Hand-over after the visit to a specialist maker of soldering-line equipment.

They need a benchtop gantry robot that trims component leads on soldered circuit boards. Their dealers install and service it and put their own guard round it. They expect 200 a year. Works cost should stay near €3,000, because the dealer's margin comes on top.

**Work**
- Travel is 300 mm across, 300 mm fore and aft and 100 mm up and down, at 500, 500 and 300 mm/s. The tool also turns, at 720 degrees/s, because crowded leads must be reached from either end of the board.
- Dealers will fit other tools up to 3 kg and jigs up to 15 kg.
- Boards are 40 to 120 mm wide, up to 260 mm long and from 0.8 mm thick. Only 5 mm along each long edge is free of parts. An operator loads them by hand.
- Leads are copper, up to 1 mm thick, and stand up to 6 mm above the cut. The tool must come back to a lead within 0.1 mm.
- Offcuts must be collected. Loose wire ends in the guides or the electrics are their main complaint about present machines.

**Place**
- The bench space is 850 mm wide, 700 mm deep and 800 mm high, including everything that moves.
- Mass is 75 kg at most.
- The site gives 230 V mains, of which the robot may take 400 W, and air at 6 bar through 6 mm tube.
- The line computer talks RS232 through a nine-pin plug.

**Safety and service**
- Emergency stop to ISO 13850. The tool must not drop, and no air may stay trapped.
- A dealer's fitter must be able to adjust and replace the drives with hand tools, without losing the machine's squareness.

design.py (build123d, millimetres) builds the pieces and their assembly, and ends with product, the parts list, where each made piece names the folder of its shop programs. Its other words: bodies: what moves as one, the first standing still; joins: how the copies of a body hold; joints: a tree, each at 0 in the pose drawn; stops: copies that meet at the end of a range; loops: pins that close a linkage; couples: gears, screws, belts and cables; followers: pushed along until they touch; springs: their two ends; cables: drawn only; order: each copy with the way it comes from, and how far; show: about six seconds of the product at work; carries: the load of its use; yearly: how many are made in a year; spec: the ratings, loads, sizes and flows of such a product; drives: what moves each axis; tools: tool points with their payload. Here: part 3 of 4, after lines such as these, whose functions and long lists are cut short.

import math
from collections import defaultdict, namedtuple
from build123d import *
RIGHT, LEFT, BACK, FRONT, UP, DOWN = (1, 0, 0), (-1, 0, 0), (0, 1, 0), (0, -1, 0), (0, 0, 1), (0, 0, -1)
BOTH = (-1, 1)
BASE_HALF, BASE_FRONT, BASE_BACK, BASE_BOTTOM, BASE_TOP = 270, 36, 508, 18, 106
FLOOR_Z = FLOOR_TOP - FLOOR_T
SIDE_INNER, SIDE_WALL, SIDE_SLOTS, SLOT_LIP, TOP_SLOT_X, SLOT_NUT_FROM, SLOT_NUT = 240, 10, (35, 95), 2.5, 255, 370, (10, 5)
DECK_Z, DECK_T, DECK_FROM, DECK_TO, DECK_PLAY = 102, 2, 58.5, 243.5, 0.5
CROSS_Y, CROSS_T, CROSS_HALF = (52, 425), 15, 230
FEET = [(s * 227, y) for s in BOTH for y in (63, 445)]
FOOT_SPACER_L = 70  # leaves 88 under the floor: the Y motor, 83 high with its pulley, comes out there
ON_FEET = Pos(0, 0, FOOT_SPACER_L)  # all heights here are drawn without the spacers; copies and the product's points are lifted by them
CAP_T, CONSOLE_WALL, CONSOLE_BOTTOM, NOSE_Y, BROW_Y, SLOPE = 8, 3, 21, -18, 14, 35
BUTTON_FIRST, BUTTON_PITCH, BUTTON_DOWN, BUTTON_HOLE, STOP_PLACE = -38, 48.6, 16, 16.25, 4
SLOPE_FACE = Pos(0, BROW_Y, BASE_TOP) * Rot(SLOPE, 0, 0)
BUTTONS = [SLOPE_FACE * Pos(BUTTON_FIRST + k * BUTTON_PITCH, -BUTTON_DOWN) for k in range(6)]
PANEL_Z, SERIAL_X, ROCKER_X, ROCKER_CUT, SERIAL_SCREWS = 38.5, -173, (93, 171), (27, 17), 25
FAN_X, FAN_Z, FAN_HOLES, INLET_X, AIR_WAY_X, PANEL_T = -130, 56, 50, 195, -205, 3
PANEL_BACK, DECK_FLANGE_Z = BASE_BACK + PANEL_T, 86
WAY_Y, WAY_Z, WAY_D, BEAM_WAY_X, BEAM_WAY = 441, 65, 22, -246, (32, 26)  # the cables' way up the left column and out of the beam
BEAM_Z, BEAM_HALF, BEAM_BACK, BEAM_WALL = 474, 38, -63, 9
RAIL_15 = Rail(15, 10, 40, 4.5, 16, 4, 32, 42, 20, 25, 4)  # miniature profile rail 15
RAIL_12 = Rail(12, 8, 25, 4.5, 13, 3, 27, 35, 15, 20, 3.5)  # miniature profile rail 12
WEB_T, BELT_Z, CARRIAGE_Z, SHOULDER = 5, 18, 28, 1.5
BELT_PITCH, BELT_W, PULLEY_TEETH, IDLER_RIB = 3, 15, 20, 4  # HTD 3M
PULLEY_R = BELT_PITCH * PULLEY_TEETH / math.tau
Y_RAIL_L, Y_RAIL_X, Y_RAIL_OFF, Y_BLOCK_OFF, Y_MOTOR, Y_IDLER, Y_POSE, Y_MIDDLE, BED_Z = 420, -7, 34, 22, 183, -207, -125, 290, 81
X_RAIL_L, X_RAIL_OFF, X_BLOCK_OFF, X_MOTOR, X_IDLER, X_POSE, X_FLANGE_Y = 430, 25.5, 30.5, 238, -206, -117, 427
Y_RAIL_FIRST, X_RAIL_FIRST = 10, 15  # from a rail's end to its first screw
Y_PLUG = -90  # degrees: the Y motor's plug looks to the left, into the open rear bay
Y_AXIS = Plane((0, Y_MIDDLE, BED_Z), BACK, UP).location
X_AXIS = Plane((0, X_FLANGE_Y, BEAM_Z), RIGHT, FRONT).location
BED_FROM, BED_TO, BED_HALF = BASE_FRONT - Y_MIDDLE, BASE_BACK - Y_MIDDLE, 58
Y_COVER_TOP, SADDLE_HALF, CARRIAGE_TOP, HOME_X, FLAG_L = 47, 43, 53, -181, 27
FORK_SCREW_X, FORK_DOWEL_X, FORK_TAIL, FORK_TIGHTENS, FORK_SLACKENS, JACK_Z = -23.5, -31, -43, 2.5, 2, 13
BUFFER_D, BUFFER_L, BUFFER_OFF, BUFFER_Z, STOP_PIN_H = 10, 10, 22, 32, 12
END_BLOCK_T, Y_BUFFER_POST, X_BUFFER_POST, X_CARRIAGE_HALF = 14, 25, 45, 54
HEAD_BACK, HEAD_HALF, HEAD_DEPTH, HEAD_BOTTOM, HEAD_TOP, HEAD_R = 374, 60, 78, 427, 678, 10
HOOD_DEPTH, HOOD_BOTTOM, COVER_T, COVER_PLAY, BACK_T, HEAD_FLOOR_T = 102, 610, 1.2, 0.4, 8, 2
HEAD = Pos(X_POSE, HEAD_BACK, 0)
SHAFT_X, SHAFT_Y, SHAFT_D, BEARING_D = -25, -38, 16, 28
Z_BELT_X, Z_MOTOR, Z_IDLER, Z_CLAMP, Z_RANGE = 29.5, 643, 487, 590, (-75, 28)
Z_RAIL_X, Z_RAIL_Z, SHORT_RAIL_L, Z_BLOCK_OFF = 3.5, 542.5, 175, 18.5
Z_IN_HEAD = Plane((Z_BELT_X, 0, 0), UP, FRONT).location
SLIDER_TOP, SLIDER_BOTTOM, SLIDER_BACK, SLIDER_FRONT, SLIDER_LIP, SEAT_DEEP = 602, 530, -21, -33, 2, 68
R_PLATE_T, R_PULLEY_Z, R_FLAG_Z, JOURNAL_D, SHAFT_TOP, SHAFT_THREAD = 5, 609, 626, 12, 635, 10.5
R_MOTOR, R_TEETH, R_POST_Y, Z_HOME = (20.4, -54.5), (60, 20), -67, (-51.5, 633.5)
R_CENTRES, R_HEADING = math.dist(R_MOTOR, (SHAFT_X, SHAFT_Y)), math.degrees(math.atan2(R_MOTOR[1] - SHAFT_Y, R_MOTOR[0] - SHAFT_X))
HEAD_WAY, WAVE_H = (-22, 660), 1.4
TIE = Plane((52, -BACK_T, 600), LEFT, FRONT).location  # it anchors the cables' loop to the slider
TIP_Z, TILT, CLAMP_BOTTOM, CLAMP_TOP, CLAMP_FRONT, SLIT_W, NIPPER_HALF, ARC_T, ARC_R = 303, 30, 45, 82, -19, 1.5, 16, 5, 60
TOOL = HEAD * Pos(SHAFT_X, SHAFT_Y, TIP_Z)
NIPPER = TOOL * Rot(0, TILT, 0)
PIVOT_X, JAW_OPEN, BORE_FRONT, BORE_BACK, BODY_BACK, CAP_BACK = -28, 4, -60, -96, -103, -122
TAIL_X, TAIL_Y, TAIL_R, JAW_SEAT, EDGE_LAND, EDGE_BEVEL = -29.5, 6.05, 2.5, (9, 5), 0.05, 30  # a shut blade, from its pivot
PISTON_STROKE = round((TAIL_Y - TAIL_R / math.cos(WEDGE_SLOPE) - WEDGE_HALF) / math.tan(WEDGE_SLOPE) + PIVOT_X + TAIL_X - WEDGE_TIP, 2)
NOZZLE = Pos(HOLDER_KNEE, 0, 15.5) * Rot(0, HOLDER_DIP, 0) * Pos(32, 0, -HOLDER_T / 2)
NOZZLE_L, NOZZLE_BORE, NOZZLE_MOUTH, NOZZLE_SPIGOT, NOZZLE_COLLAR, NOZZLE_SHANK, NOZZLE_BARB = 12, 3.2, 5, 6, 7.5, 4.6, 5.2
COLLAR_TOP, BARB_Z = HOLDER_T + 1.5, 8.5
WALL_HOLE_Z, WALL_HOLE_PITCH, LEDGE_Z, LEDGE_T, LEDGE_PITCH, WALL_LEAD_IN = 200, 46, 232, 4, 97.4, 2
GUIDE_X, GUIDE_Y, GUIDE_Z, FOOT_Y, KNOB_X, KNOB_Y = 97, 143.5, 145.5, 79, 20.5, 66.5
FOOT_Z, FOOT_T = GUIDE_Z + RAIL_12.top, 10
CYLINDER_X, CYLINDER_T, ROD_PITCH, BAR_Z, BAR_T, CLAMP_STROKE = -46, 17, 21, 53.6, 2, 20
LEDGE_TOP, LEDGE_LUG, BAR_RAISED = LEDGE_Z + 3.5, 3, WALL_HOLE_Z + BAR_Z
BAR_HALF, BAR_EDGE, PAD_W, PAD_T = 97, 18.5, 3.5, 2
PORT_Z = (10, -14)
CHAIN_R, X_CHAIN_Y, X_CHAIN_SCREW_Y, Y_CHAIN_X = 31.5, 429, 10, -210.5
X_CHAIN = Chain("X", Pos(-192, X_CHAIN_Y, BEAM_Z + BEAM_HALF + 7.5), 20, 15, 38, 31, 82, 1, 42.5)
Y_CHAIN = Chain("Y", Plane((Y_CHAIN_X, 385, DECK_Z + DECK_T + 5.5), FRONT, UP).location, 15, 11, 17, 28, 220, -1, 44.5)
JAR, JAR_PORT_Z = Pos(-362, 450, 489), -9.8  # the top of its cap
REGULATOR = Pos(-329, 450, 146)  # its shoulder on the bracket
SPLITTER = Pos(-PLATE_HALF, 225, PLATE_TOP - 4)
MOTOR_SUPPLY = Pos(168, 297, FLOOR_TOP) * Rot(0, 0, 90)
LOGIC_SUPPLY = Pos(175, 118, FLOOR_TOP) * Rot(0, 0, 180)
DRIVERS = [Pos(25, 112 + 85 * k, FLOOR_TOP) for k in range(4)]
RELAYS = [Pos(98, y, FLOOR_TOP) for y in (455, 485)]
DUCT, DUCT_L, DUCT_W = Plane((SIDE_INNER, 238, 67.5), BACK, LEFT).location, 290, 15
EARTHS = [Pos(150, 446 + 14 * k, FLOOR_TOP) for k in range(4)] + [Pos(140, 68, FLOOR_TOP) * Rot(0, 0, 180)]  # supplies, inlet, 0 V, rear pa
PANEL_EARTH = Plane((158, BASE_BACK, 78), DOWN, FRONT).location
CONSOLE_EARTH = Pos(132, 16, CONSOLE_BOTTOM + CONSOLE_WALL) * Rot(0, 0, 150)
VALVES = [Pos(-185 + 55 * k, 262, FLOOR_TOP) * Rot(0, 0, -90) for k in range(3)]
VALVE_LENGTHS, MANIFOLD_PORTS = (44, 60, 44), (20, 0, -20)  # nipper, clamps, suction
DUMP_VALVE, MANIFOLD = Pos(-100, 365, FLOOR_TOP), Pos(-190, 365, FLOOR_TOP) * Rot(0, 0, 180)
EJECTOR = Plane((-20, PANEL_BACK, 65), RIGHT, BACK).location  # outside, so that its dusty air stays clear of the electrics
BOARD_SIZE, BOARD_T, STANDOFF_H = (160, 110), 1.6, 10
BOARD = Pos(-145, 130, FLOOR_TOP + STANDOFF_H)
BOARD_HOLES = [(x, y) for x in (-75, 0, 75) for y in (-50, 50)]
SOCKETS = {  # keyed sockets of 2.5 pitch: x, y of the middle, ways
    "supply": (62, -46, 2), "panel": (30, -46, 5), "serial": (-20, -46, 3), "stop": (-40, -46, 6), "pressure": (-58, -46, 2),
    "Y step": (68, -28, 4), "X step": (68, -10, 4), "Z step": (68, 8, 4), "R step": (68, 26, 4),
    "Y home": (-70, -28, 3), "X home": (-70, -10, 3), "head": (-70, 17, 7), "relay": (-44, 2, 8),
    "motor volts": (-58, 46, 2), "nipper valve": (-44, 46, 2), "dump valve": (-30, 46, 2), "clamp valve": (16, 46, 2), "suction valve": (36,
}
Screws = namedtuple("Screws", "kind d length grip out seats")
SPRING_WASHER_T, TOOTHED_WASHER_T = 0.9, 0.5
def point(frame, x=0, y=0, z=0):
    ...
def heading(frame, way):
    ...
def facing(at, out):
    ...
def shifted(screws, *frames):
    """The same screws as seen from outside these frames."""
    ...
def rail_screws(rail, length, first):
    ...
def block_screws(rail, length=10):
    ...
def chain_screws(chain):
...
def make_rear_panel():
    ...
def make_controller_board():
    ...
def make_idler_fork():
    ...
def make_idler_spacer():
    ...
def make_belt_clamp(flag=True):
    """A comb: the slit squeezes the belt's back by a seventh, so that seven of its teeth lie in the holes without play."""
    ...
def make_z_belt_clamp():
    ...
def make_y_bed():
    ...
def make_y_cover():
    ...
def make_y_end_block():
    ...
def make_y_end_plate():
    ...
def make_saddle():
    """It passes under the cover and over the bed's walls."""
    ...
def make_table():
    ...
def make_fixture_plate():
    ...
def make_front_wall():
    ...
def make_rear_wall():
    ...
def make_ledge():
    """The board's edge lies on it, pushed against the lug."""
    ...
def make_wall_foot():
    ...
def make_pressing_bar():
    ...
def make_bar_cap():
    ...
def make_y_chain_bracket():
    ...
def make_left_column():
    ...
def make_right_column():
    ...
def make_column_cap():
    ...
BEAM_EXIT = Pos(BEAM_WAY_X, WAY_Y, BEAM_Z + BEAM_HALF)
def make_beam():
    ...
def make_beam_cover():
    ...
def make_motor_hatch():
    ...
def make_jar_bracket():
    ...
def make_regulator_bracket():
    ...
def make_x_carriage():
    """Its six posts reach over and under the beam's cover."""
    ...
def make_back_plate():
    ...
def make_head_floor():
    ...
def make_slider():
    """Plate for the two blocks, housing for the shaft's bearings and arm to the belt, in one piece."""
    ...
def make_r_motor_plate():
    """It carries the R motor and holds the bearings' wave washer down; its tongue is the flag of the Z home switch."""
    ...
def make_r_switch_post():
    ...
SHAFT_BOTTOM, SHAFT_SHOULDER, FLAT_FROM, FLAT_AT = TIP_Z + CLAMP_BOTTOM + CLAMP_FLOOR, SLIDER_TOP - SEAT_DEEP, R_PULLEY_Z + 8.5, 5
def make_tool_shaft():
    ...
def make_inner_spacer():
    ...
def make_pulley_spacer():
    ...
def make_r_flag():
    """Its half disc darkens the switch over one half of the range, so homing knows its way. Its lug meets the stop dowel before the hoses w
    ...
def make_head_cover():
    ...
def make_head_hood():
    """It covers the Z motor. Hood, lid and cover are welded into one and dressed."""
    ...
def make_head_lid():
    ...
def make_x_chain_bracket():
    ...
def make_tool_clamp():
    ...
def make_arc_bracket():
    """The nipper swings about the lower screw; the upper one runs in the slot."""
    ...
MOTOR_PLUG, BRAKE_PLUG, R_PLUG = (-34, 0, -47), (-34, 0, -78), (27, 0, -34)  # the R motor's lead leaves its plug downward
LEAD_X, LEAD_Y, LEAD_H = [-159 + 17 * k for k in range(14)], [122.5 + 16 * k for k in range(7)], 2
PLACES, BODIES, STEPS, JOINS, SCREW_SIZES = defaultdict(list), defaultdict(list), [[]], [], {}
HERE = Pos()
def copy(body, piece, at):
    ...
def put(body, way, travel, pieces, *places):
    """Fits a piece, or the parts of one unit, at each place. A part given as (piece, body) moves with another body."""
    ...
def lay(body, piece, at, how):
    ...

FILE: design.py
def screw(body, screws, *frames, sunk=0):
    screws = shifted(screws, *frames or (HERE,))
    piece = f"{screws.kind} screw M{screws.d}x{screws.length}"
    SCREW_SIZES[piece] = screws[:3]
    names = [copy(body, piece, facing(p, screws.out)) for p in screws.seats]
    STEPS[-1].append({"put": names, "from": screws.out, "travel": screws.length + 8 + sunk})
    return names


def screw_on_washers(body, screws, frame, washer="Spring washer", thick=SPRING_WASHER_T):
    """M4 screws with a washer under each head."""
    screws = shifted(screws, frame)
    put(body, screws.out, 10, washer, *[facing(p, screws.out) for p in screws.seats])
    screw(body, screws, Pos(Vector(screws.out) * thick))


def press_dowels(body, into, mouths, out, piece="Dowel", deep=7):
    join("press", put(body, out, deep + 8, piece, *[facing(p, out) * Pos(0, 0, -deep) for p in mouths]), into)


def bolt(body, screws, frame, nut=None):
    """Screws through thin sheet, each with a nut behind."""
    screw(body, screws, frame)
    screws = shifted(screws, frame)
    way = -Vector(screws.out)
    put(body, way, 10, nut or f"Self-locking nut M{screws.d}", *[facing(Vector(p) + way * screws.grip, way) for p in screws.seats])


def fit_earth_terminal(at):
    """The washer's teeth bite through the coat."""
    put("frame", heading(at, UP), 8, "Toothed washer", at)
    put("frame", heading(at, UP), 8, "Earth terminal", at * Pos(0, 0, TOOTHED_WASHER_T))


def begin_group():
    STEPS.append([])


def put_group(name, way, travel):
    steps = STEPS.pop()
    STEPS[-1] += [{"group": name, "steps": steps}, {"put": ["@" + name], "from": list(way), "travel": travel}]


def join(how, names, other):
    JOINS.extend([name, other, how] for name in names)


def as_sold(how, unit):
    """The last two parts of a bought unit come joined."""
    join(how, unit[-1:], unit[-2])
    return unit


def fit_rails(body, moving, axis, rails, rail, length, first, blocks):
    up = heading(rails[0], UP)
    for k, seat in enumerate(rails):
        put(body, up, 40, f"{axis} rail", seat)
        screw(body, rail_screws(rail, length, first), seat)
        put(moving, heading(seat, RIGHT), length + 60, f"{axis} guide block", *blocks[2 * k:2 * k + 2])


def fit_buffers(axis, x, post=None, length=0):
    for seat in buffer_seats(axis, x):
        if post:
            put("frame", heading(seat, UP), 9, post, seat)
        put("frame", heading(seat, UP), 11, "Buffer", seat * Pos(0, 0, length))


def belt_phase(idler, clamp, side):
    return side * (clamp - idler) % BELT_PITCH


def fit_belt_drive(body, moving, axis, frame, motor, idler, clamp, side=1, case="Stepper motor", plug=0):
    """Motor, idler, belt and clamp of one axis; side says which run of the belt the clamp holds."""
    up, down, rotor, wheel = heading(frame, UP), heading(frame, DOWN), f"{axis} rotor", f"{axis} idler"
    shaft = frame * Pos(motor, 0) * Rot(0, 0, 90 - math.degrees(belt_phase(idler, clamp, side) / PULLEY_R))
    begin_group()
    put(body, up, 30, [case, (case + " rotor", rotor, (frame * Pos(motor, 0) * Rot(0, 0, plug)).inverse() * shaft)], frame * Pos(motor, 0) * Rot(0, 0, plug))
    put(rotor, up, 30, "Drive pulley", shaft * Pos(0, 0, BELT_Z))
    screw(rotor, Screws("Set", 3, 4, 0, RIGHT, [(7.5, 0, BELT_Z - 12)]), shaft)
    put_group(f"{axis} motor", down, 100)
    screw(body, MOTOR_SCREWS, frame * Pos(motor, 0))
    at = frame * Pos(idler, 0)
    begin_group()
    fork = put(body, up, 30, "Idler fork", at)[0]
    begin_group()
    rim = put(wheel, up, 30, "Idler wheel", at * Pos(0, 0, BELT_Z))[0]
    put(body, up, 20, "Idler spacer", at * Pos(0, 0, BELT_Z - 4))
    for way, z in ((down, BELT_Z - 9), (up, BELT_Z + 4)):
        join("press", put(wheel, way, 12, ["Idler bearing outer ring", ("Idler bearing inner ring", body)], at * Pos(0, 0, z))[:1], rim)
    for way, z in ((down, BELT_Z - 9.5), (up, BELT_Z + 9)):
        put(body, way, 5, "Shim ring", at * Pos(0, 0, z))
    lay(body, f"{axis} belt", at * Pos(0, 0, BELT_Z), "wound")  # endless, so it goes into the fork with the wheel
    put_group(f"{axis} idler wheel", heading(frame, RIGHT), 30)  # a short slave pin keeps the rings in line until the idler's pin drives it out
    join("press", put(body, up, 35, "Idler pin", at * Pos(0, 0, WEB_T + 1)), fork)
    put_group(f"{axis} tensioner", up, 50)  # the slack belt is first hooked over the motor's pulley
    screw(body, FORK_SCREW, at)
    bed = {"X": "Beam-1", "Y": "Y bed-1", "Z": "Back plate-1"}[axis]
    join("press", put(body, up, 30, "Jack dowel", at * Pos(FORK_DOWEL_X, 0)), bed)
    screw(body, Screws("Set", 4, 16, 0, LEFT, [(FORK_DOWEL_X - 18.5, 0, JACK_Z)]), at)
    put(body, heading(frame, LEFT), 8, "Nut M4", at * facing((FORK_TAIL, 0, JACK_Z), LEFT))
    put(moving, up, 30, "Belt clamp" if side > 0 else "Z belt clamp", frame * Pos(clamp, 0) * Rot(0, 0, 90 - 90 * side))


def chain_pins(chain, moved=0.0):
    """(x, z) of each pin when the axis has moved so far: along the floor, round the bend and back on top."""
    def pins(bend):
        def on_track(s):
            a = min(max((s - bend) / CHAIN_R, 0), math.pi)
            return min(s, bend) + CHAIN_R * math.sin(a) - max(s - bend - math.pi * CHAIN_R, 0), CHAIN_R * (1 - math.cos(a))

        s, found = 0, [on_track(0)]
        for _ in range(chain.links):
            s += chain.pitch
            for _ in range(4):
                s += chain.pitch - math.dist(found[-1], on_track(s))
            found.append(on_track(s))
        return found

    bend = chain.links * chain.pitch / 2
    for _ in range(8):
        bend += (chain.end + chain.sign * moved - pins(bend)[-1][0]) / 2
    return pins(bend)


def chain_bends(chain, moved=0.0):
    """Degrees by which each link is turned against the one before."""
    pins = chain_pins(chain, moved)
    ways = [0] + [abs(math.degrees(math.atan2(b[1] - a[1], b[0] - a[0]))) for a, b in zip(pins, pins[1:])]
    return [b - a for a, b in zip(ways, ways[1:])]


X_REACH, Y_SHORT = BASE_HALF - X_BUFFER_POST - BUFFER_L - X_CARRIAGE_HALF, END_BLOCK_T + BUFFER_L + SADDLE_HALF
RANGES = {  # from buffer to buffer; 300, 300 and 100 are used, which leaves X and Y 5 or more at each end, and 6 or more of rail for the buffers' stroke
    "X": (-X_REACH - X_POSE, X_REACH - X_POSE), "Y": (BED_FROM + Y_SHORT + Y_BUFFER_POST - Y_POSE, BED_TO - Y_SHORT - Y_POSE), "Z": Z_RANGE}
CHAIN_JOINTS, CHAIN_LINKS = defaultdict(dict), defaultdict(list)


def fit_chain(chain, carrier):
    """The links snap together and bend one way only."""
    fixed, moving = chain_ends(chain)
    screws = shifted(chain_screws(chain), Pos(0, X_CHAIN_SCREW_Y * (chain is X_CHAIN)))
    for body, at in (("frame", fixed), (carrier, moving))[chain is Y_CHAIN:]:  # the Y chain's fixed end comes with the deck
        put(body, UP, 8, f"{chain.name} chain end", at)
        screw(body, screws, at)
    bent = [k for end in RANGES[chain.name] for k, a in enumerate(chain_bends(chain, end)) if a > 0.01]
    body, way = "frame", 0
    for k, ((x, z), bend) in enumerate(zip(chain_pins(chain), chain_bends(chain))):
        way += bend
        if k >= min(bent):
            name = f"{chain.name} link {k + 1}"
            CHAIN_JOINTS[chain.name][k] = {"name": name, "type": "hinge", "on": body, "moves": name, "at": point(ON_FEET * chain.frame, x, 0, z),
                                           "axis": heading(chain.frame, FRONT), "range": [0 if body == "frame" else round(-chain.swing - bend, 2), round(chain.swing - bend, 2)], "limp": True}
            body = name
        at = chain.frame * Pos(x, 0, z) * Rot(0, -way, 0)
        lay(body, f"{chain.name} chain link", at, "opened")
        CHAIN_LINKS[chain.name].append((body, at))


def chain_pose(chain, moved):
    now, drawn = chain_bends(chain, moved), chain_bends(chain)
    return {joint["name"]: round(now[k] - drawn[k], 3) for k, joint in CHAIN_JOINTS[chain.name].items()}


def fit_base():
    put("frame", UP, 30, "Floor")
    put("frame", UP, 70, "Cross member", *[Pos(0, y) for y in CROSS_Y])
    screw("frame", CROSS_SCREWS, *[Pos(0, y) for y in CROSS_Y])
    for k, p in enumerate(BED_DOWELS, 1):
        press_dowels("frame", f"Cross member-{k}", [point(Y_AXIS, *p)], UP)
    put("frame", UP, 100, "Left base side")
    put("frame", UP, 100, "Right base side")
    screw("frame", FLOOR_SCREWS)
    put("frame", DOWN, 12, "Foot spacer", *[Pos(x, y, FLOOR_Z - FOOT_SPACER_L) for x, y in FEET])
    put("frame", DOWN, FOOT_SPACER_L + 12, "Foot", *[Pos(x, y, -FOOT_SPACER_L) for x, y in FEET])
    for side, name in zip(BOTH, ("Left base side-1", "Right base side-1")):
        put("frame", BACK, 145, "Slot nut", *[Plane((side * (BASE_HALF - SLOT_LIP), 0, z), BACK, (side, 0, 0)).location for z in SIDE_SLOTS])
        press_dowels("frame", name, foot_dowels(side), (side, 0, 0), "Column dowel", 6)
    for piece, screws, places in (("Motor supply", MOTOR_SUPPLY_SCREWS, [MOTOR_SUPPLY]), ("Logic supply", LOGIC_SUPPLY_SCREWS, [LOGIC_SUPPLY]),
                                  ("Stepper driver", DRIVER_SCREWS, DRIVERS), ("Stop relay", RELAY_SCREWS, RELAYS),
                                  ("Nipper valve", VALVE_SCREWS, VALVES[:1]), ("Clamp valve", VALVE_SCREWS, VALVES[1:2]), ("Suction valve", VALVE_SCREWS, VALVES[2:]),
                                  ("Dump valve", VALVE_SCREWS, [DUMP_VALVE]), ("Air manifold", VALVE_SCREWS, [MANIFOLD])):
        put("frame", UP, 90, piece, *places)
        screw("frame", screws, *places)
    put("frame", LEFT, 20, "Mains duct", DUCT)
    screw("frame", DUCT_SCREWS, DUCT, sunk=DUCT_W)
    for at in EARTHS:
        fit_earth_terminal(at)
    screw("frame", EARTH_SCREW, *EARTHS)
    put("frame", UP, 20, "Standoff", *[BOARD * Pos(x, y, -STANDOFF_H) for x, y in BOARD_HOLES])
    put("frame", UP, 80, "Controller board", BOARD)
    screw("frame", BOARD_SCREWS, BOARD)

def fit_y_axis():
    saddle = Y_AXIS * Pos(Y_POSE, 0)
    begin_group()
    put("frame", UP, 30, "Y bed", Y_AXIS)
    put("frame", UP, 40, "Home switch", Y_AXIS * Pos(HOME_X, 0, WEB_T))
    screw("frame", SWITCH_SCREWS, Y_AXIS * Pos(HOME_X, 0, WEB_T))
    fit_rails("frame", "table", "Y", [Y_AXIS * r for r in Y_RAILS], RAIL_15, Y_RAIL_L, Y_RAIL_FIRST, [saddle * b for b in Y_BLOCKS])
    fit_belt_drive("frame", "table", "Y", Y_AXIS, Y_MOTOR, Y_IDLER, Y_POSE, plug=Y_PLUG)
    put("table", UP, 30, "Saddle", saddle)
    screw("table", block_screws(RAIL_15), *[saddle * b for b in Y_BLOCKS])
    screw("table", DEEP_CLAMP_SCREWS, saddle)
    press_dowels("table", "Saddle-1", [point(saddle, *p) for p in TABLE_DOWELS], UP)
    put_group("Y axis", UP, 100)
    screw("frame", BED_SCREWS, Y_AXIS)
    put("frame", DOWN, 10, "Motor hatch", Y_HATCH)
    screw("frame", HATCH_SCREWS, Y_HATCH)
    put("frame", UP, 40, "Y end block", *[Y_AXIS * e for e in Y_ENDS])
    screw("frame", END_BLOCK_SCREWS, *[Y_AXIS * e for e in Y_ENDS])
    fit_buffers(Y_AXIS, BED_FROM + END_BLOCK_T, "Y buffer post", Y_BUFFER_POST)
    fit_buffers(Y_AXIS, BED_TO - END_BLOCK_T)
    for end in Y_ENDS:
        put("frame", heading(Y_AXIS * end, LEFT), 10, "Y end plate", Y_AXIS * end)
        screw("frame", END_PLATE_SCREWS, Y_AXIS * end)
    put("frame", UP, 30, "Y cover", Y_AXIS)
    for end in Y_ENDS:
        screw("frame", Y_COVER_SCREWS, Y_AXIS * end)


ROCKERS = [Plane((x, 0, PANEL_Z), RIGHT, FRONT).location for x in ROCKER_X]
SERIAL = Plane((SERIAL_X, 0, PANEL_Z), RIGHT, FRONT).location


def fit_panels():
    put("frame", FRONT, 20, "Console block", *CONSOLE_BLOCKS)
    screw("frame", SIDE_SCREWS, *CONSOLE_BLOCKS)
    out, inward = heading(SLOPE_FACE, UP), heading(SLOPE_FACE, DOWN)
    begin_group()
    put("frame", UP, 30, "Console")
    fit_earth_terminal(CONSOLE_EARTH)
    bolt("frame", earth_bolt(CONSOLE_EARTH, CONSOLE_WALL), HERE, "Nut M4")
    for k, at in enumerate(BUTTONS):
        as_sold("snap", put("frame", out, 40, ["Emergency stop body", "Emergency stop head"] if k == STOP_PLACE else ["Push button body", "Push button cap"], at))
        put("frame", inward, 32, "Panel nut", at * Pos(0, 0, -CONSOLE_WALL - 3))
    for colour, at in zip(("Green", "Red"), ROCKERS):
        join("snap", as_sold("snap", put("frame", FRONT, 35, [f"{colour} switch housing", f"{colour} switch rocker"], at))[:1], "Console-1")
    as_sold("crimp", put("frame", BACK, 45, ["Serial socket", "Serial socket insert"], SERIAL))
    put("frame", FRONT, 12, "Jack post", *[SERIAL * Pos(s * SERIAL_SCREWS / 2, 0) for s in BOTH])
    for side, piece in zip(BOTH, ("Left end cap", "Right end cap")):
        put("frame", (side, 0, 0), 20, piece)
        screw("frame", cap_screws(side, CONSOLE_PORTS))
    put_group("console", FRONT, 60)
    for side in BOTH:
        screw("frame", cap_screws(side, BLOCK_PORTS))
    begin_group()
    put("frame", BACK, 20, "Rear panel")
    put("frame", FRONT, 20, "Fan", FAN)
    bolt("frame", FAN_SCREWS, FAN)
    fit_earth_terminal(PANEL_EARTH)
    bolt("frame", earth_bolt(PANEL_EARTH, PANEL_T), HERE, "Nut M4")
    put("frame", BACK, 50, "Mains inlet", INLET)
    bolt("frame", INLET_SCREWS, INLET)
    join("snap", put("frame", BACK, 8, "Sheet grommet", facing((AIR_WAY_X, PANEL_BACK, FAN_Z), BACK)), "Rear panel-1")
    put("frame", BACK, 25, "Ejector", EJECTOR)
    screw("frame", VALVE_SCREWS, EJECTOR)
    put_group("rear panel", BACK, 60)
    screw("frame", REAR_SCREWS)


def fit_bridge():
    carriage = X_AXIS * Pos(X_POSE, 0)
    begin_group()
    put("frame", LEFT, 30, "Left column")
    join("glue", put("frame", RIGHT, 10, "Cable bush", *[facing((-BASE_HALF, WAY_Y, z), LEFT) for z in (WAY_Z, BEAM_Z)]), "Left column-1")
    put_group("left column", LEFT, 30)
    screw("frame", column_screws(-1)[0])
    begin_group()
    put("frame", UP, 30, "Beam", X_AXIS)
    put("frame", FRONT, 40, "Home switch", X_AXIS * Pos(HOME_X, 0, WEB_T))
    screw("frame", SWITCH_SCREWS, X_AXIS * Pos(HOME_X, 0, WEB_T))
    fit_rails("frame", "head", "X", [X_AXIS * r for r in X_RAILS], RAIL_12, X_RAIL_L, X_RAIL_FIRST, [carriage * b for b in X_BLOCKS])
    fit_belt_drive("frame", "head", "X", X_AXIS, X_MOTOR, X_IDLER, X_POSE)
    put("head", FRONT, 30, "X carriage", carriage)
    screw("head", block_screws(RAIL_12, 8), *[carriage * b for b in X_BLOCKS])
    screw("head", DEEP_CLAMP_SCREWS, carriage)
    press_dowels("head", "X carriage-1", [point(carriage, *p) for p in BACK_DOWELS], FRONT)
    put("frame", BACK, 10, "Motor hatch", X_AXIS)
    screw("frame", HATCH_SCREWS, X_AXIS)
    join("snap", put("frame", UP, 15, "Beam grommet", BEAM_EXIT), "Beam-1")
    for side in BOTH:
        press_dowels("frame", "Beam-1", beam_dowels(side), (side, 0, 0))
    put_group("beam", RIGHT, 30)
    for screws in column_screws(-1)[1:]:
        screw("frame", screws)
    put("frame", RIGHT, 30, "Right column")
    for screws in column_screws(1):
        screw("frame", screws)
    for side in BOTH:
        fit_buffers(X_AXIS, side * BASE_HALF, "X buffer post", X_BUFFER_POST)
    put("frame", UP, 10, "Column cap", *COLUMN_CAPS)
    screw("frame", COLUMN_CAP_SCREWS, *COLUMN_CAPS)
    put("frame", FRONT, 30, "Beam cover")
    screw("frame", BEAM_COVER_SCREWS)


SPINDLE = HEAD * Pos(SHAFT_X, SHAFT_Y)
R_MOTOR_AT = HEAD * Pos(*R_MOTOR, SLIDER_TOP)


def fit_head():
    z_axis, belt_z = HEAD * Z_IN_HEAD, R_PULLEY_Z + 4.5
    begin_group()
    put("head", FRONT, 20, "Back plate", HEAD)
    put("head", FRONT, 20, "Home switch", HEAD * Z_SWITCH)
    screw("head", SWITCH_SCREWS, HEAD * Z_SWITCH)
    press_dowels("head", "Back plate-1", [point(HEAD, *p) for p in RAIL_DOWELS], FRONT, "Rail dowel", BACK_T)
    fit_rails("head", "slider", "Z", [HEAD * Z_RAIL], RAIL_12, SHORT_RAIL_L, 5, [HEAD * b for b in Z_BLOCKS])
    put("head", FRONT, 30, "Stop pin", *[HEAD * pin for pin in STOP_PINS])
    fit_belt_drive("head", "slider", "Z", z_axis, Z_MOTOR, Z_IDLER, Z_CLAMP, side=-1, case="Brake stepper motor", plug=-90)
    put("head", BACK, 20, "X chain bracket", HEAD)
    screw_on_washers("head", X_BRACKET_SCREWS, HEAD)
    put("head", FRONT, 15, "Tie mount", HEAD * TIE)
    screw("head", TIE_SCREW, HEAD * TIE)
    join("tie", [lay("head", "Cable tie", HEAD * TIE, "tied")], "Tie mount-1")
    put("head", BACK, 20, "Head junction", HEAD * JUNCTION)
    screw("head", JUNCTION_SCREWS, HEAD * JUNCTION)
    put_group("Z axis", FRONT, 130)
    screw("head", BACK_SCREWS, HEAD * X_IN_HEAD)
    begin_group()
    put("slider", UP, 20, "Slider", HEAD)
    rings = ["Shaft bearing outer ring", ("Shaft bearing inner ring", "shaft")]
    put("slider", UP, 75, rings, SPINDLE * Pos(0, 0, SHAFT_SHOULDER))
    put("shaft", UP, 70, "Inner spacer", SPINDLE * Pos(0, 0, SHAFT_SHOULDER + 8))
    put("slider", UP, 15, rings, SPINDLE * Pos(0, 0, SLIDER_TOP - WAVE_H - 8))
    put("slider", UP, 5, "Wave washer", SPINDLE * Pos(0, 0, SLIDER_TOP - WAVE_H))  # free 3.4, fitted 1.4: it preloads both bearings with 40 N
    put_group("slider", FRONT, 40)
    screw("slider", block_screws(RAIL_12), *[HEAD * b for b in Z_BLOCKS])
    screw("slider", CLAMP_SCREWS, z_axis * Pos(Z_CLAMP, 0) * Rot(0, 0, 180))
    begin_group()
    put("slider", UP, 10, "R motor plate", HEAD)
    press_dowels("slider", "R motor plate-1", [point(HEAD, *R_STOP_AT, R_PLATE_TOP)], UP, "R stop dowel", R_PLATE_T)
    put("slider", DOWN, 30, ["R stepper motor", ("R stepper motor rotor", "R rotor")], R_MOTOR_AT)
    screw("slider", R_MOTOR_SCREWS, HEAD)
    put_group("R drive", FRONT, 70)
    screw("slider", R_PLATE_SCREWS, HEAD)
    put("shaft", DOWN, 115, "Tool shaft", SPINDLE)
    put("shaft", UP, 40, "Pulley spacer", SPINDLE * Pos(0, 0, SLIDER_TOP - WAVE_H))
    begin_group()  # the belt can't pass the flanges, so it goes on and comes off together with both pulleys
    put("shaft", UP, 35, "Shaft pulley", SPINDLE * Pos(0, 0, belt_z))
    put("R rotor", UP, 25, "R motor pulley", HEAD * Pos(*R_MOTOR, belt_z))
    lay("slider", "R belt", SPINDLE * Pos(0, 0, belt_z) * Rot(0, 0, R_HEADING), "wound")
    put_group("R pulleys", UP, 35)
    screw("shaft", Screws("Set", 3, 4, 0, RIGHT, [(FLAT_AT + 4, 0, belt_z + 7.5)]), SPINDLE)
    screw("R rotor", Screws("Set", 3, 4, 0, RIGHT, [(6, 0, belt_z + 7.5)]), HEAD * Pos(*R_MOTOR))
    put("shaft", UP, 15, "R flag", SPINDLE * Pos(0, 0, R_FLAG_Z) * Rot(0, 0, 90))
    put("shaft", UP, 15, "Shaft nut", SPINDLE * Pos(0, 0, R_FLAG_Z + 1))
    begin_group()
    put("slider", UP, 10, "R switch post", HEAD)
    put("slider", BACK, 15, "Home switch", HEAD * R_SWITCH)
    screw("slider", SWITCH_SCREWS, HEAD * R_SWITCH)
    put_group("R switch", FRONT, 25)
    screw("slider", R_POST_SCREWS, HEAD)
    begin_group()
    put("head", UP, 10, "Head floor", HEAD)
    join("glue", put("head", UP, 10, "Shaft wiper", SPINDLE * Pos(0, 0, HEAD_BOTTOM + HEAD_FLOOR_T)), "Head floor-1")
    put_group("head floor", DOWN, 90)
    screw("head", HEAD_FLOOR_SCREWS, HEAD)


BLADES = [Pos(PIVOT_X, 0) * Rot(flip, 0, 0) * Rot(0, 0, JAW_OPEN) for flip in (0, 180)]
JAW_SPRING = [point(NIPPER * b, JAW_SEAT[0], JAW_SEAT[1] - 0.1) for b in BLADES]


def fit_tool():
    begin_group()
    put("shaft", UP, 10, "Tool clamp", TOOL)
    put("shaft", BACK, 10, "Arc bracket", TOOL)
    screw("shaft", ARC_SCREWS, TOOL)
    begin_group()
    put("nipper", FRONT, 40, ["Nipper body", "Nipper cap", ("Nipper piston", "piston"), ("Nipper seal", "piston", facing((BORE_BACK + 4, 0, 0), RIGHT)),
                              ("Nipper return spring", "nipper", facing((BORE_BACK + 8, 0, 0), RIGHT))], NIPPER)
    begin_group()
    put("rear blade", FRONT, 20, "Nipper blade", NIPPER * BLADES[0])
    put("nipper", FRONT, 20, "Nipper blade spring", facing(JAW_SPRING[1], BACK))
    put("front blade", FRONT, 20, "Nipper blade", NIPPER * BLADES[1])
    put_group("blades", heading(NIPPER, RIGHT), 50)
    put("nipper", heading(NIPPER, UP), 30, "Nipper pivot", NIPPER * Pos(PIVOT_X, 0))
    put("nipper", heading(NIPPER, DOWN), 10, "Pivot nut", NIPPER * facing((PIVOT_X, 0, -7.5), DOWN))
    put_group("nipper", FRONT, 40)
    screw_on_washers("nipper", TILT_SCREWS, TOOL)
    put("nipper", heading(NIPPER, LEFT), 10, "Nipper fitting", NIPPER * facing((CAP_BACK, 0, 0), LEFT))
    begin_group()
    put("nipper", UP, 10, "Nozzle holder", NIPPER)
    join("solder", put("nipper", heading(NIPPER * NOZZLE, UP), 8, "Nozzle", NIPPER * NOZZLE), "Nozzle holder-1")  # tin-silver solder, which leaves the holder its temper
    put_group("nozzle", FRONT, 40)
    screw("nipper", HOLDER_SCREWS, NIPPER)
    put_group("tool", DOWN, 45)
    screw("shaft", FLAT_SCREW, TOOL)
    screw("shaft", PINCH_SCREWS, TOOL)
    join("clamp", ["Tool clamp-1"], "Tool shaft-1")


PORTS = [[at * Plane((-27, 0, z), way, LEFT).location for z in PORT_Z] for at, way in zip(CYLINDERS, (FRONT, BACK))]


def fit_fixture():
    put("table", UP, 15, "Table")
    screw("table", TABLE_SCREWS, Y_AXIS * Pos(Y_POSE, 0))
    begin_group()
    put("table", UP, 10, "Fixture plate")
    put("table", UP, 20, "Rear wall")
    screw("table", REAR_WALL_SCREWS)
    put_group("fixture", UP, 30)
    screw("table", PLATE_SCREWS)
    for guide, foot in zip(GUIDES, WALL_FEET):
        put("table", UP, 20, "Wall rail", guide)
        screw("table", rail_screws(RAIL_12, SHORT_RAIL_L, 5), guide)
        put("front wall", FRONT, 60, "Wall guide block", foot * FOOT_BLOCK)
    stops = screw("table", WIDTH_STOPS)
    put("front wall", UP, 20, "Wall foot", *WALL_FEET)
    screw("front wall", block_screws(RAIL_12, 8), *[foot * FOOT_BLOCK for foot in WALL_FEET])
    put("table", UP, 30, "Y chain bracket")
    screw("table", Y_BRACKET_SCREWS)
    put("table", LEFT, 15, "Air splitter", SPLITTER)
    screw("table", SPLITTER_SCREWS, SPLITTER)
    put("front wall", UP, 30, "Front wall")
    screw("front wall", FOOT_SCREWS, *WALL_FEET)
    for at in [foot * Pos(s * KNOB_X, KNOB_Y, FOOT_Z + FOOT_T) for foot in WALL_FEET for s in BOTH]:
        as_sold("glue", put("front wall", UP, 30, ["Star knob", "Star knob tip"], at))
    for k, (body, bar) in enumerate((("front wall", "front bar"), ("table", "rear bar"))):
        put(body, UP, 15, "Ledge", Pos(LEDGES[k].position) * Pos(0, -k * LEDGE_T))
        screw(body, LEDGE_SCREWS, LEDGES[k])
        as_sold("press", put(body, UP, 75, ["Clamp cylinder", ("Clamp cylinder rods", bar), ("Clamp cylinder plate", bar)], CYLINDERS[k]))  # the plate comes screwed to its rods
        turn = CYLINDERS[k] * Rot(0, 0, 180 * k)
        screw(body, CYLINDER_SCREWS, turn)
        put(body, LEFT, 8, "Speed controller", *PORTS[k])
        begin_group()
        blade = put(bar, UP, 10, "Pressing bar", turn * Pos(0, 0, BAR_Z))[0]
        join("glue", put(bar, DOWN, 5, "Bar pad", turn * Pos(0, 0, BAR_Z)), blade)
        put_group(bar, UP, 10)
        put(bar, UP, 10, "Bar cap", turn * Pos(0, 0, BAR_Z))
        screw(bar, BAR_SCREWS, turn * Pos(0, 0, BAR_Z))
    return stops


JAR_PORTS = [JAR * Plane((0, s * 44, JAR_PORT_Z), way, (0, s, 0)).location for s, way in ((-1, UP), (1, RIGHT))]
REGULATOR_PORTS = [REGULATOR * Plane((0, s * 17, 12), DOWN, (0, s, 0)).location for s in BOTH]


def fit_decks():
    """After the wiring. The toothed washers bond them to the earthed rear panel."""
    begin_group()
    put("frame", UP, 10, "Left deck")
    put("frame", UP, 8, "Y chain end", chain_ends(Y_CHAIN)[0])
    bolt("frame", DECK_SCREWS, HERE)
    put("frame", UP, 20, "Bulkhead elbow", *BULKHEADS)
    put("frame", DOWN, 15, "Bulkhead nut", *[at * Pos(0, 0, -DECK_T - 4) for at in BULKHEADS])
    put_group("left deck", BACK, 480)
    put("frame", BACK, 480, "Right deck")
    screw_on_washers("frame", FLANGE_SCREWS, HERE, "Toothed washer", TOOTHED_WASHER_T)


def fit_air_and_covers():
    put("frame", LEFT, 20, "Jar bracket", JAR)
    screw("frame", JAR_BRACKET_SCREWS)
    as_sold("press", put("frame", DOWN, 40, ["Jar bowl", "Jar seal", "Jar cap", "Jar filter"], JAR))
    screw("frame", JAR_SCREWS, JAR)
    for at in JAR_PORTS:
        put("frame", heading(at, UP), 10, "Jar elbow", at)
    put("frame", LEFT, 20, "Regulator bracket", REGULATOR)
    screw("frame", REGULATOR_SCREWS)
    as_sold("snap", put("frame", UP, 45, ["Regulator", "Regulator knob"], REGULATOR))
    put("frame", DOWN, 35, "Regulator nut", REGULATOR * Pos(0, 0, -9))
    as_sold("snap", put("frame", LEFT, 15, ["Pressure gauge", "Pressure gauge dial"], REGULATOR * facing((-16, 0, 14), LEFT)))
    for at in REGULATOR_PORTS:
        put("frame", heading(at, UP), 10, "Regulator elbow", at)
    fit_chain(X_CHAIN, "head")
    fit_chain(Y_CHAIN, "table")
    begin_group()
    put("head", UP, 10, "Head cover", HEAD)
    join("weld", put("head", BACK, 10, "Head hood", HEAD), "Head cover-1")  # TIG, dressed flush
    join("weld", ["Head cover-1", "Head hood-1"], put("head", UP, 10, "Head lid", HEAD)[0])
    put_group("cover", UP, 260)
    for screws in COVER_SCREWS:
        screw("head", screws, HEAD)
    put("workpiece", RIGHT, 380, "Workpiece")


fit_base()
fit_y_axis()
fit_panels()
fit_bridge()
fit_head()
fit_tool()
WIDTH_STOP_NAMES = fit_fixture()
fit_decks()
fit_air_and_covers()


# ================================================================ cables and tubes
def run(body, radius, *spots):
    """Straight runs through these corners, each bent to the radius."""
    spots = [Vector(p) for p in spots]
    ways = [(b - a).normalized() for a, b in zip(spots, spots[1:])]
    route = [(spots[0], ways[0])]
    for k, (before, after) in enumerate(zip(ways, ways[1:]), 1):
        room = [(spots[k] - spots[j]).length * (0.95 if j in (0, len(ways)) else 0.48) for j in (k - 1, k + 1)]
        leg = min(radius * math.tan(math.radians(before.get_angle(after)) / 2) + 0.2, *room)
        route += [(spots[k] - before * leg, before), (spots[k] + after * leg, after)]
    return [[body, [round(v, 2) for v in p], [round(v, 3) for v in way]] for p, way in route + [(spots[-1], ways[-1])]]


def loop(body, *spots):
    """A free curve through these points; the first and the last only aim it."""
    spots = [Vector(p) for p in spots]
    return [[body, [round(v, 2) for v in p], [round(v, 3) for v in (b - a).normalized()]] for a, p, b in zip(spots, spots[1:], spots[2:])]


def in_chain(chain, carrier, lane):
    fixed, moving = chain_ends(chain)
    stations = [("frame", fixed), *CHAIN_LINKS[chain.name], (carrier, moving)]
    return [[body, point(at, chain.pitch / 2, lane * (-1 if at is moving else 1), 0), heading(at, RIGHT)] for body, at in stations]


def socket(name, height, pin=0.0):
    """From a socket of the board straight up."""
    x, y, _ = SOCKETS[name]
    return point(BOARD, x + pin, y, BOARD_T + 1), point(BOARD, x + pin, y, height - BOARD.position.Z)


def terminal(frame, x, y, z, height):
    """From this height straight down to a terminal."""
    at = point(frame, x, y, z)
    return (*at[:2], height), at


def cable(d, route, finish="black rubber"):
    return {"d": d, "finish": finish, "through": [[body, point(ON_FEET * Pos(*spot)), way] for body, spot, way in route]}


def wire(d, *spots, finish="black rubber"):
    return cable(d, run("frame", 3.2 * d, *spots), finish)


def up_the_column(lane, layer, to_chain=True):
    """In three lanes and two layers through the bushes, and up the middle cell clear of the screw's head."""
    y, dz = WAY_Y + 6.2 * lane, 3.2 * layer
    x = -BASE_HALF - 17.4 + dz
    way = [(-SIDE_INNER, y, WAY_Z + dz), (x, y, WAY_Z + dz), (x, y, BEAM_Z - dz)]
    return way + [(BEAM_WAY_X - 2 + dz, y, BEAM_Z - dz), (BEAM_WAY_X - 2 + dz, y, 524 - dz)] if to_chain else way + [(BEAM_WAY_X, y, BEAM_Z - dz)]


def to_the_head(d, start, column_lane, layer, lane):
    return run("frame", 3.2 * d, *start, *up_the_column(column_lane, layer), point(X_CHAIN.frame, -28, lane, 1)) + in_chain(X_CHAIN, "head", lane)


def on_head(*spots):
    return [point(HEAD, *p) for p in spots]


SUCTION_LANE, AIR_LANE, HEAD_LANE, R_LANE, Z_LANE = -12, -6, -0.3, 5.8, 11.9  # in the X chain, with a tenth of play for cables and a fifth for hoses
LOOP_R, LOOP_Z = 25, 472


def into_hood(d, lane, *spots):
    y, z = X_CHAIN_Y - HEAD_BACK + lane, chain_ends(X_CHAIN)[1].position.Z
    return run("head", 3.2 * d, *on_head((-20, y, z), (-54, y, z), *spots))


def to_the_slider(dx, x, y):
    """From the cable tie a loop hangs down and comes up beside the R motor; it is long enough for the whole stroke."""
    x0, y0, z0 = point(TIE, -dx, 0, 7.1)
    z = LOOP_Z + LOOP_R
    ring = [((x0, y0, z0 - 10), DOWN), ((x0, y0, z), DOWN), (((x0 + x) / 2, y0 - LOOP_R, LOOP_Z), FRONT), ((x + 1, y0 - 2 * LOOP_R, z), UP)]
    return [["head", point(HEAD, *p), list(way)] for p, way in ring] + [["slider", point(HEAD, x, y, SLIDER_TOP - 45), list(UP)]]


def motor_cables():
    out = [terminal(at, 36, -28, 20, z)[::-1] for at, z in zip(DRIVERS, (76, 69, 69, 63))]
    y_plug, x_plug = point(Y_AXIS * Pos(Y_MOTOR, 0) * Rot(0, 0, Y_PLUG), *MOTOR_PLUG), point(X_AXIS * Pos(X_MOTOR, 0), *MOTOR_PLUG)
    hx, hz = HEAD_WAY
    rx, ry = R_MOTOR[0] + R_PLUG[0] - 3, R_MOTOR[1] - 5
    return [
        wire(6, *out[0], (-20, 110, 76), (-40, 350, 76), (-88, 400, 56), (-88, *y_plug[1:]), y_plug),
        wire(6, *out[1], (-75, 200, 69), (-125, 300, 86), (-125, WAY_Y + 6, 86), (-180, WAY_Y, 69), *up_the_column(0, 1, False),
             (-200, 462, 449), (120, x_plug[1], 449), (165, x_plug[1], BEAM_Z), x_plug),
        cable(6, to_the_head(6, [*out[2], (-100, 285, 69), (-100, 370, 69), (-100, 400, 61.8), (-100, WAY_Y + 6.2, 61.8)], 1, -1, Z_LANE)
              + into_hood(6, Z_LANE, (-54, 56, Z_MOTOR), (Z_BELT_X + MOTOR_PLUG[0], -MOTOR_PLUG[2], Z_MOTOR))),
        cable(5, to_the_head(5, [*out[3], (-108, 352, 63), (-108, WAY_Y, 61.8)], 0, -1, R_LANE)
              + into_hood(5, R_LANE, (-50, 55, 626), (hx + 3, 30, hz), (hx + 3, -24, hz), point(TIE, 2, -66, 7.1), point(TIE, 2, -4, 7.1))
              + to_the_slider(-2, rx, ry) + [["slider", point(HEAD, rx, ry, SLIDER_TOP + R_PLUG[2] - 4), list(UP)]]),
    ]


def head_cables():
    """One cable to the junction in the hood, and from there short leads to the brake and the two switches."""
    grey, (hx, hz) = "grey plastic", HEAD_WAY

    def lead(x, y, *spots):
        return run("head", 10, *on_head(point(JUNCTION, x, y, 14), point(JUNCTION, x, y, 26), *spots))

    return [
        cable(6, to_the_head(6, [*socket("head", 61.8), (-178, 400, 61.8), (-178, WAY_Y - 4, 61.8), (-224, WAY_Y - 5, 61.8)], -1, -1, HEAD_LANE)
              + into_hood(6, HEAD_LANE, (-52, 48, 628), point(JUNCTION, -7, 4, 14)), grey),
        cable(3, lead(0, -5, (-19, 40, 628), (-19, -BRAKE_PLUG[2], 638), (Z_BELT_X + BRAKE_PLUG[0], -BRAKE_PLUG[2], Z_MOTOR))),
        cable(3, lead(1, 4, point(Z_SWITCH, 0, -3, -BACK_T - 26), point(Z_SWITCH, 0, -3, 0)), grey),
        cable(3, lead(7, 0, (hx - 3, 22, hz), (hx - 3, -30, hz), (20, -26, 671), point(TIE, -2.5, -71, 7.1), point(TIE, -2.5, -4, 7.1)) + to_the_slider(2.5, 53, -62)
              + run("slider", 10, *on_head((53, -62, SLIDER_TOP - 35), (50, R_POST_Y + 1.5, R_FLAG_Z)), point(HEAD * R_SWITCH, 13, 0, 1.5)), grey)]


def to_the_console(d, name, pin, at, lane):
    """Through the left window and along the console at half its height, well above the mains."""
    x, y = -132 + 4.5 * lane, 38 - 2.6 * lane
    return wire(d, *socket(name, 61, pin), (x, 66, 61), (x, y, 63), (at.position.X - 28, y, 63), point(at, 0, 0, -43), point(at, 0, 0, -28), finish="grey plastic")


def signal_cables():
    grey = "grey plastic"
    cables = [wire(3, *socket(f"{axis} step", 54 + 3 * k), point(at, -70 - 3 * k, -36, 50), *terminal(at, -31, -28, 20, 57), finish=grey) for k, (axis, at) in enumerate(zip("YXZR", DRIVERS))]
    cables += [
        wire(3, *socket("Y home", 68), point(Y_AXIS, HOME_X, 0, -13), point(Y_AXIS, HOME_X, 0, WEB_T), finish=grey),
        wire(3, *socket("X home", 84), (-160, WAY_Y + 6.2, 84), (-195, WAY_Y + 6.2, 68.2), *up_the_column(1, 1, False), (-215, 451, 472),
             point(X_AXIS, HOME_X, 0, -24), point(X_AXIS, HOME_X, 0, WEB_T), finish=grey),
        wire(3, *socket("serial", 54), (SERIAL_X - 6, 70, 52), (SERIAL_X - 6, 38, 46), point(SERIAL, 0, 0, -24), point(SERIAL, 0, 0, -12), finish=grey),
        wire(3, *socket("pressure", 72), *terminal(MANIFOLD, 20, 0, 18, 72), finish=grey),
        wire(5, *socket("relay", 93), (-110, 439, 93), (-78, 439, 74), (45, 439, 74), *terminal(RELAYS[0], -24, -7, 28, 74), finish=grey),
        wire(4, *terminal(RELAYS[0], -24, 7, 28, 70)[::-1], *terminal(RELAYS[1], -24, 7, 28, 70), finish=grey),
    ]
    valves = list(zip(("nipper valve", "clamp valve", "suction valve", "dump valve"), VALVES + [DUMP_VALVE], VALVE_LENGTHS + VALVE_LENGTHS[:1]))
    for pin, colour in ((-1.25, "red plastic"), (1.25, "black plastic")):
        cables.append(wire(1.6, *socket("fan", 50, pin), (pin - 130, 400, 50), (pin - 130, 465, 54), point(FAN, 27 + pin, 0, 28), point(FAN, 27 + pin, 0, 15), finish=colour))
        cables += [wire(1.6, *socket(name, 55, pin), *terminal(at, length / 2 + 16, 3 * pin, 21, 55), finish=colour) for name, at, length in valves]
    cables += [to_the_console(2, "panel", 2.5 * (k - 2), at, 5 - k) for k, at in enumerate(BUTTONS[:STOP_PLACE])]
    return cables + [to_the_console(4, "stop", -2.5, BUTTONS[STOP_PLACE], 1), to_the_console(2, "stop", 5, BUTTONS[-1], 0)]


def earth_leads():
    def lug(at):
        return point(at, 28, 0, 3), point(at, 15, 0, 2.5)

    supplies, inlet, zero, panel, console = EARTHS
    return [wire(2.5, *way, finish="green plastic") for way in (
        (point(INLET, 0, 7, -40), point(INLET, 0, 7, -56), (INLET_X + 4, 458, 28), *lug(inlet)),
        (*terminal(MOTOR_SUPPLY, 100, -12, 20, 58)[::-1], (180, 445, 52), *lug(supplies)),
        (*terminal(LOGIC_SUPPLY, 42, 5, 20, 66)[::-1], *terminal(MOTOR_SUPPLY, 100, -12, 20, 66)),
        (*terminal(MOTOR_SUPPLY, 100, 2, 20, 58)[::-1], (172, 440, 54), (177, 470, 48), *lug(zero)),
        (*lug(PANEL_EARTH)[::-1], (177, 492, 44), *lug(panel)),
        (*lug(CONSOLE_EARTH)[::-1], (116, 36, 52), (116, 68, 48), *lug(console)))]

def mains_wires():
    cables = []
    green, red = ROCKERS
    first, second = RELAYS
    for s, colour in ((-1, "brown plastic"), (1, "blue plastic")):  # live and neutral
        def tab(rocker, x, reach):
            return point(rocker, x, s * 5, -25), point(rocker, x, s * 5, -25 - reach)

        def duct(level):
            return [point(DUCT, end * (DUCT_L / 2 + 7), 3 * level, 9 + 2 * s) for end in BOTH]

        z = 43 + 2 * s
        goal = [(211, 410, 64), (211, 440, 64), (160, 440, 66), *terminal(first, 24, -7, 28, 66)] if s < 0 else terminal(MOTOR_SUPPLY, 100, -28, 20, 66)
        cables += [wire(2.5, *way, finish=colour) for way in (
            (point(INLET, s * 7, 3, -40), (INLET_X - s * 7, 455, 59), (205 - 2 * s, 440, 58), (205 - 2 * s, 412, 58), *duct(1)[::-1], (180 - 2 * s, 64, z + 4), (180 - 2 * s, 42, z + 2), *tab(red, 5, 7)[::-1]),
            (*tab(red, -5, 13), *tab(green, 5, 13)[::-1]),
            (*tab(green, 5, 7), (100, 42, z + 2), (100, 62, z + 2), *terminal(LOGIC_SUPPLY, 42, 20 + s * 5, 20, 57)),
            (*tab(green, -5, 7), (88, 42, z), (88, 68 + 2 * s, z), (130, 72 + 2 * s, 36), (229 - 2 * s, 72 + 2 * s, 62), *duct(-1), *goal))]
    return cables + [wire(2.5, *way, finish="brown plastic") for way in (
        (*terminal(first, 24, 7, 28, 66)[::-1], *terminal(second, 24, 7, 28, 66)),
        (*terminal(second, 34, -7, 28, 70)[::-1], (188, 448, 70), (188, 436, 62), *terminal(MOTOR_SUPPLY, 100, -20, 20, 62)))]


def power_cables():
    red, black = "red plastic", "black plastic"
    cables = [wire(2, *terminal(LOGIC_SUPPLY, 42, -10, 20, 72)[::-1], *terminal(MOTOR_SUPPLY, 100, 2, 20, 72), finish=black),  # common 0 V
              wire(3, *socket("motor volts", 76), (-100, 215, 76), (-60, 225, 64), (95, 240, 64), *terminal(MOTOR_SUPPLY, 100, 16, 20, 60)),
              wire(4, *terminal(LOGIC_SUPPLY, 42, -15, 20, 74)[::-1], (70, 66, 74), (-60, 66, 70), *socket("supply", 62)[::-1])]
    for k, at in enumerate(DRIVERS):
        cables += [wire(3, *terminal(MOTOR_SUPPLY, 100, 24, 20, 68)[::-1], (92 + 3 * k, 385, 68), point(at, 67 + 3 * k, -16, 50), *terminal(at, 16, -28, 20, 75), finish=red),
                   wire(3, *terminal(MOTOR_SUPPLY, 100, 8, 20, 78)[::-1], (108 + 3 * k, 380, 78), point(at, 83 + 3 * k, -16, 54), *terminal(at, 9, -28, 20, 78), finish=black)]
    return mains_wires() + cables


WRAP = [(-160, 417, 583), (-181, 417, 575), (-222, 414, 572), (-277, 408, 569), (-318, 400, 555), (-351, 390, 530), (-366, 378, 495), (-363, 367, 453),
        (-342, 356, 417), (-314, 346, 393), (-281, 338, 381), (-250, 336, 374)]


def wrapped(shift):
    """The slack loop from the head to the nipper."""
    spots = [(x, y + shift, z) for x, y, z in WRAP]
    return loop("head", *spots[:8]) + loop("slider", *spots[6:9]) + loop("nipper", *spots[8:])


def tubes():
    clear, white = "#d9dcdf plastic", "#e9ecef plastic"
    nozzle, back = NIPPER * NOZZLE, BASE_BACK + 30
    nipper_valve, clamp_valve, suction_valve = VALVES
    hoses = [
        cable(11, wrapped(0), white),
        cable(4, to_the_head(4, [point(nipper_valve, -12, 20.5, 9), point(nipper_valve, -12, 35, 9), (-148, 300, 78), (-150, 400, 86), (-150, WAY_Y - 5, 86), (-195, WAY_Y - 6.2, 68.2)], -1, 1, AIR_LANE)
              + wrapped(3) + loop("nipper", WRAP[-2], point(NIPPER, CAP_BACK - 13), point(NIPPER))),
        cable(6, loop("frame", point(JAR_PORTS[0], -60, 0, 8), point(JAR_PORTS[0], 16, 0, 8), (-347, 405, 517), (-316, 413, 537), (-279, 417, 543), (-240, 417, 534), (-200, 417, 518))
              + in_chain(X_CHAIN, "head", SUCTION_LANE) + wrapped(-2)
              + loop("nipper", WRAP[-2], (-236, 322, 387), (-193, 312, 391), (-155, 308, 383), (-131, 307, 373), (-115, 313, 356), (-118, 328, 340), point(nozzle, 0, 0, NOZZLE_L), point(nozzle, 0, 0, -600))
              + [["nipper", point(nozzle, 0, 0, COLLAR_TOP), heading(nozzle, DOWN)]], clear),
        wire(6, point(JAR_PORTS[1], 16, 0, 8), (-326, 502, 476), (-328, 502, 340), (-319, 500, 260), (-319, 500, 150), (-300, back, 78), (-120, back + 8, 74),
             point(EJECTOR, -62, 0, 9), point(EJECTOR, -37, 0, 9), finish=clear),
        wire(6, point(REGULATOR_PORTS[0], 16, 0, 8), (-322, 425, 105), (-306, 440, 55), (-308, back, 45), (AIR_WAY_X - 3.5, back + 8, FAN_Z), (AIR_WAY_X - 3.5, 468, FAN_Z - 4), (-112, 462, 42),
             point(DUMP_VALVE, -12, 50, 18), point(DUMP_VALVE, -12, 30, 9), point(DUMP_VALVE, -12, 20.5, 9), finish=clear),
        wire(6, point(DUMP_VALVE, -31, 0, 9), point(MANIFOLD, -37, 0, 9), finish=clear),
        wire(6, point(suction_valve, -12, 20.5, 9), point(suction_valve, -12, 44, 18), (-44, 330, 52), (-98, 392, 50), (-98, 476, 46), (AIR_WAY_X + 3.5, 478, FAN_Z), (AIR_WAY_X + 3.5, back, FAN_Z),
             (-100, back - 6, 24), point(EJECTOR, -12, 43, 9), point(EJECTOR, -12, 20.5, 9), finish=clear)]
    for x, at, length in zip(MANIFOLD_PORTS, VALVES, VALVE_LENGTHS):
        hoses.append(wire(6, point(MANIFOLD, x, 20.5, 9), point(MANIFOLD, x, 39, 9 + 6 * (x < 0)), point(at, -length / 2 - 27, 0, 9 + 8 * (x < 0)), point(at, -length / 2 - 9, 0, 9), finish=clear))
    for k, s in enumerate(BOTH):
        x, z = Y_CHAIN_X + s * 2.2, -s * 5
        front, rear = PORTS[0][k], PORTS[1][k]
        hoses += [
            cable(4, run("frame", 13, point(clamp_valve, s * 12, 20.5, 9), point(clamp_valve, s * 12, 35, 9), point(clamp_valve, s * 12, 35, 40 + 3 * s), (x + 12, 412, 48),
                         point(BULKHEADS[k], 0, 0, -56), point(BULKHEADS[k], 0, 0, -14))),
            cable(4, run("frame", 13, point(BULKHEADS[k], 16, 0, 8), point(BULKHEADS[k], 24, 0, 8), (x, 412, 109.5), (x, 404, 109.5)) + in_chain(Y_CHAIN, "table", s * 2.2)
                  + loop("table", (x, 180, 173), (x - 6, 204, 168), point(SPLITTER, -28, -6, z + 6), point(SPLITTER, -11, 0, z), point(SPLITTER, 60, -6, z + 6))),
            cable(4, loop("table", point(SPLITTER, -6, 20, z), point(SPLITTER, -6, -12, z), (-197, 150, 135 - s * 2), (-195, 80, 133 - s * 2), (-176, 46, 134 - s * 2), (-146, 43, 145 - s * 3), (-111, 44, 163))
                  + loop("front wall", (-146, 43, 145), (-111, 44, 163 - s * 3), (-89, 50, 186 - s * 6 + 2 * k), point(front, 16, 0, 8), point(front, -60, 0, 8))),
            cable(4, loop("table", point(SPLITTER, -6, -20, z), point(SPLITTER, -6, 12, z), (-196, 275, 152 + z), (-150, 292, 172 + z), (-96, 290, 196 + 2 * z), point(rear, 16, 0, 8), point(rear, -60, 0, 8)))]
    return hoses


def show():
    steps, now = [], {"X": 0, "Y": 0}

    def travel(seconds, **goal):
        start = dict(now)
        count = math.ceil(max(abs(goal[a] - start[a]) for a in goal) / 8.5)
        for k in range(1, count + 1):
            now.update({a: round(start[a] + (goal[a] - start[a]) * k / count, 2) for a in goal})
            move = {a: now[a] for a in goal}
            for chain in (X_CHAIN, Y_CHAIN):
                move.update(chain_pose(chain, now[chain.name]) if chain.name in goal else {})
            steps.append({"move": move, "seconds": round(seconds / count, 3), "steady": True})

    def move(seconds, **goal):
        steps.append({"move": {name.replace("_", " "): value for name, value in goal.items()}, "seconds": seconds})

    def trim():
        move(0.25, Z=round(LEDGE_TOP + BOARD_T + LEAD_H + 0.4 - TIP_Z, 1))
        move(0.12, cut=PISTON_STROKE)
        move(0.18, cut=0, Z=-45)

    on_board = round(LEDGE_TOP + BOARD_T + PAD_T - BAR_RAISED, 1)
    move(0.3, front_clamp=on_board, rear_clamp=on_board)
    travel(0.9, Y=TOOL.position.Y - LEAD_Y[3])
    trim()
    travel(0.3, X=51)
    trim()
    move(0.25, Z=0)
    travel(0.8, X=204)
    move(0.6, R=90)
    move(0.25, Z=-30)
    move(0.5, R=180)
    trim()
    move(0.25, Z=0)
    move(0.6, R=0)
    travel(1, X=0, Y=0)
    move(0.3, front_clamp=0, rear_clamp=0)
    return steps


def copies(piece, part):
    return [at * part for at in PLACES[piece]]


if __name__ == "__main__":
    assembly = Compound(children=[
        *copies("Floor", make_floor()),  # Floor
        *copies("Cross member", make_cross_member()),  # Cross member
        *copies("Left base side", make_left_base_side()),  # Left base side
        *copies("Right base side", make_right_base_side()),  # Right base side
        *copies("Slot nut", make_slot_nut()),  # Slot nut
        *copies("Foot spacer", make_foot_spacer()),  # Foot spacer
        *copies("Console", make_console()),  # Console
        *copies("Left end cap", make_left_end_cap()),  # Left end cap
        *copies("Right end cap", make_right_end_cap()),  # Right end cap
        *copies("Console block", make_console_block()),  # Console block
        *copies("Left deck", make_left_deck()),  # Left deck
        *copies("Right deck", make_right_deck()),  # Right deck
        *copies("Rear panel", make_rear_panel()),  # Rear panel
        *copies("Controller board", make_controller_board()),  # Controller board
        *copies("Idler fork", make_idler_fork()),  # Idler fork
        *copies("Idler spacer", make_idler_spacer()),  # Idler spacer
        *copies("Belt clamp", make_belt_clamp()),  # Belt clamp
        *copies("Z belt clamp", make_z_belt_clamp()),  # Z belt clamp
        *copies("Y bed", make_y_bed()),  # Y bed
        *copies("Y cover", make_y_cover()),  # Y cover
        *copies("Y end block", make_y_end_block()),  # Y end block
        *copies("Y end plate", make_y_end_plate()),  # Y end plate
        *copies("Saddle", make_saddle()),  # Saddle
        *copies("Table", make_table()),  # Table
        *copies("Fixture plate", make_fixture_plate()),  # Fixture plate
        *copies("Front wall", make_front_wall()),  # Front wall
        *copies("Rear wall", make_rear_wall()),  # Rear wall
        *copies("Ledge", make_ledge()),  # Ledge
        *copies("Wall foot", make_wall_foot()),  # Wall foot
        *copies("Pressing bar", make_pressing_bar()),  # Pressing bar
        *copies("Bar cap", make_bar_cap()),  # Bar cap
        *copies("Y chain bracket", make_y_chain_bracket()),  # Y chain bracket
        *copies("Left column", make_left_column()),  # Left column
        *copies("Right column", make_right_column()),  # Right column
        *copies("Column cap", make_column_cap()),  # Column cap
        *copies("Beam", make_beam()),  # Beam
        *copies("Beam cover", make_beam_cover()),  # Beam cover
        *copies("Motor hatch", make_motor_hatch()),  # Motor hatch
        *copies("Jar bracket", make_jar_bracket()),  # Jar bracket
        *copies("Regulator bracket", make_regulator_bracket()),  # Regulator bracket
        *copies("X carriage", make_x_carriage()),  # X carriage
        *copies("Back plate", make_back_plate()),  # Back plate
        *copies("Head floor", make_head_floor()),  # Head floor
        *copies("Slider", make_slider()),  # Slider
        *copies("R motor plate", make_r_motor_plate()),  # R motor plate
        *copies("R switch post", make_r_switch_post()),  # R switch post
        *copies("Tool shaft", make_tool_shaft()),  # Tool shaft
        *copies("Inner spacer", make_inner_spacer()),  # Inner spacer
        *copies("Pulley spacer", make_pulley_spacer()),  # Pulley spacer
        *copies("R flag", make_r_flag()),  # R flag
        *copies("Head cover", make_head_cover()),  # Head cover
        *copies("Head hood", make_head_hood()),  # Head hood
        *copies("Head lid", make_head_lid()),  # Head lid
        *copies("X chain bracket", make_x_chain_bracket()),  # X chain bracket
        *copies("Tool clamp", make_tool_clamp()),  # Tool clamp
        *copies("Arc bracket", make_arc_bracket()),  # Arc bracket
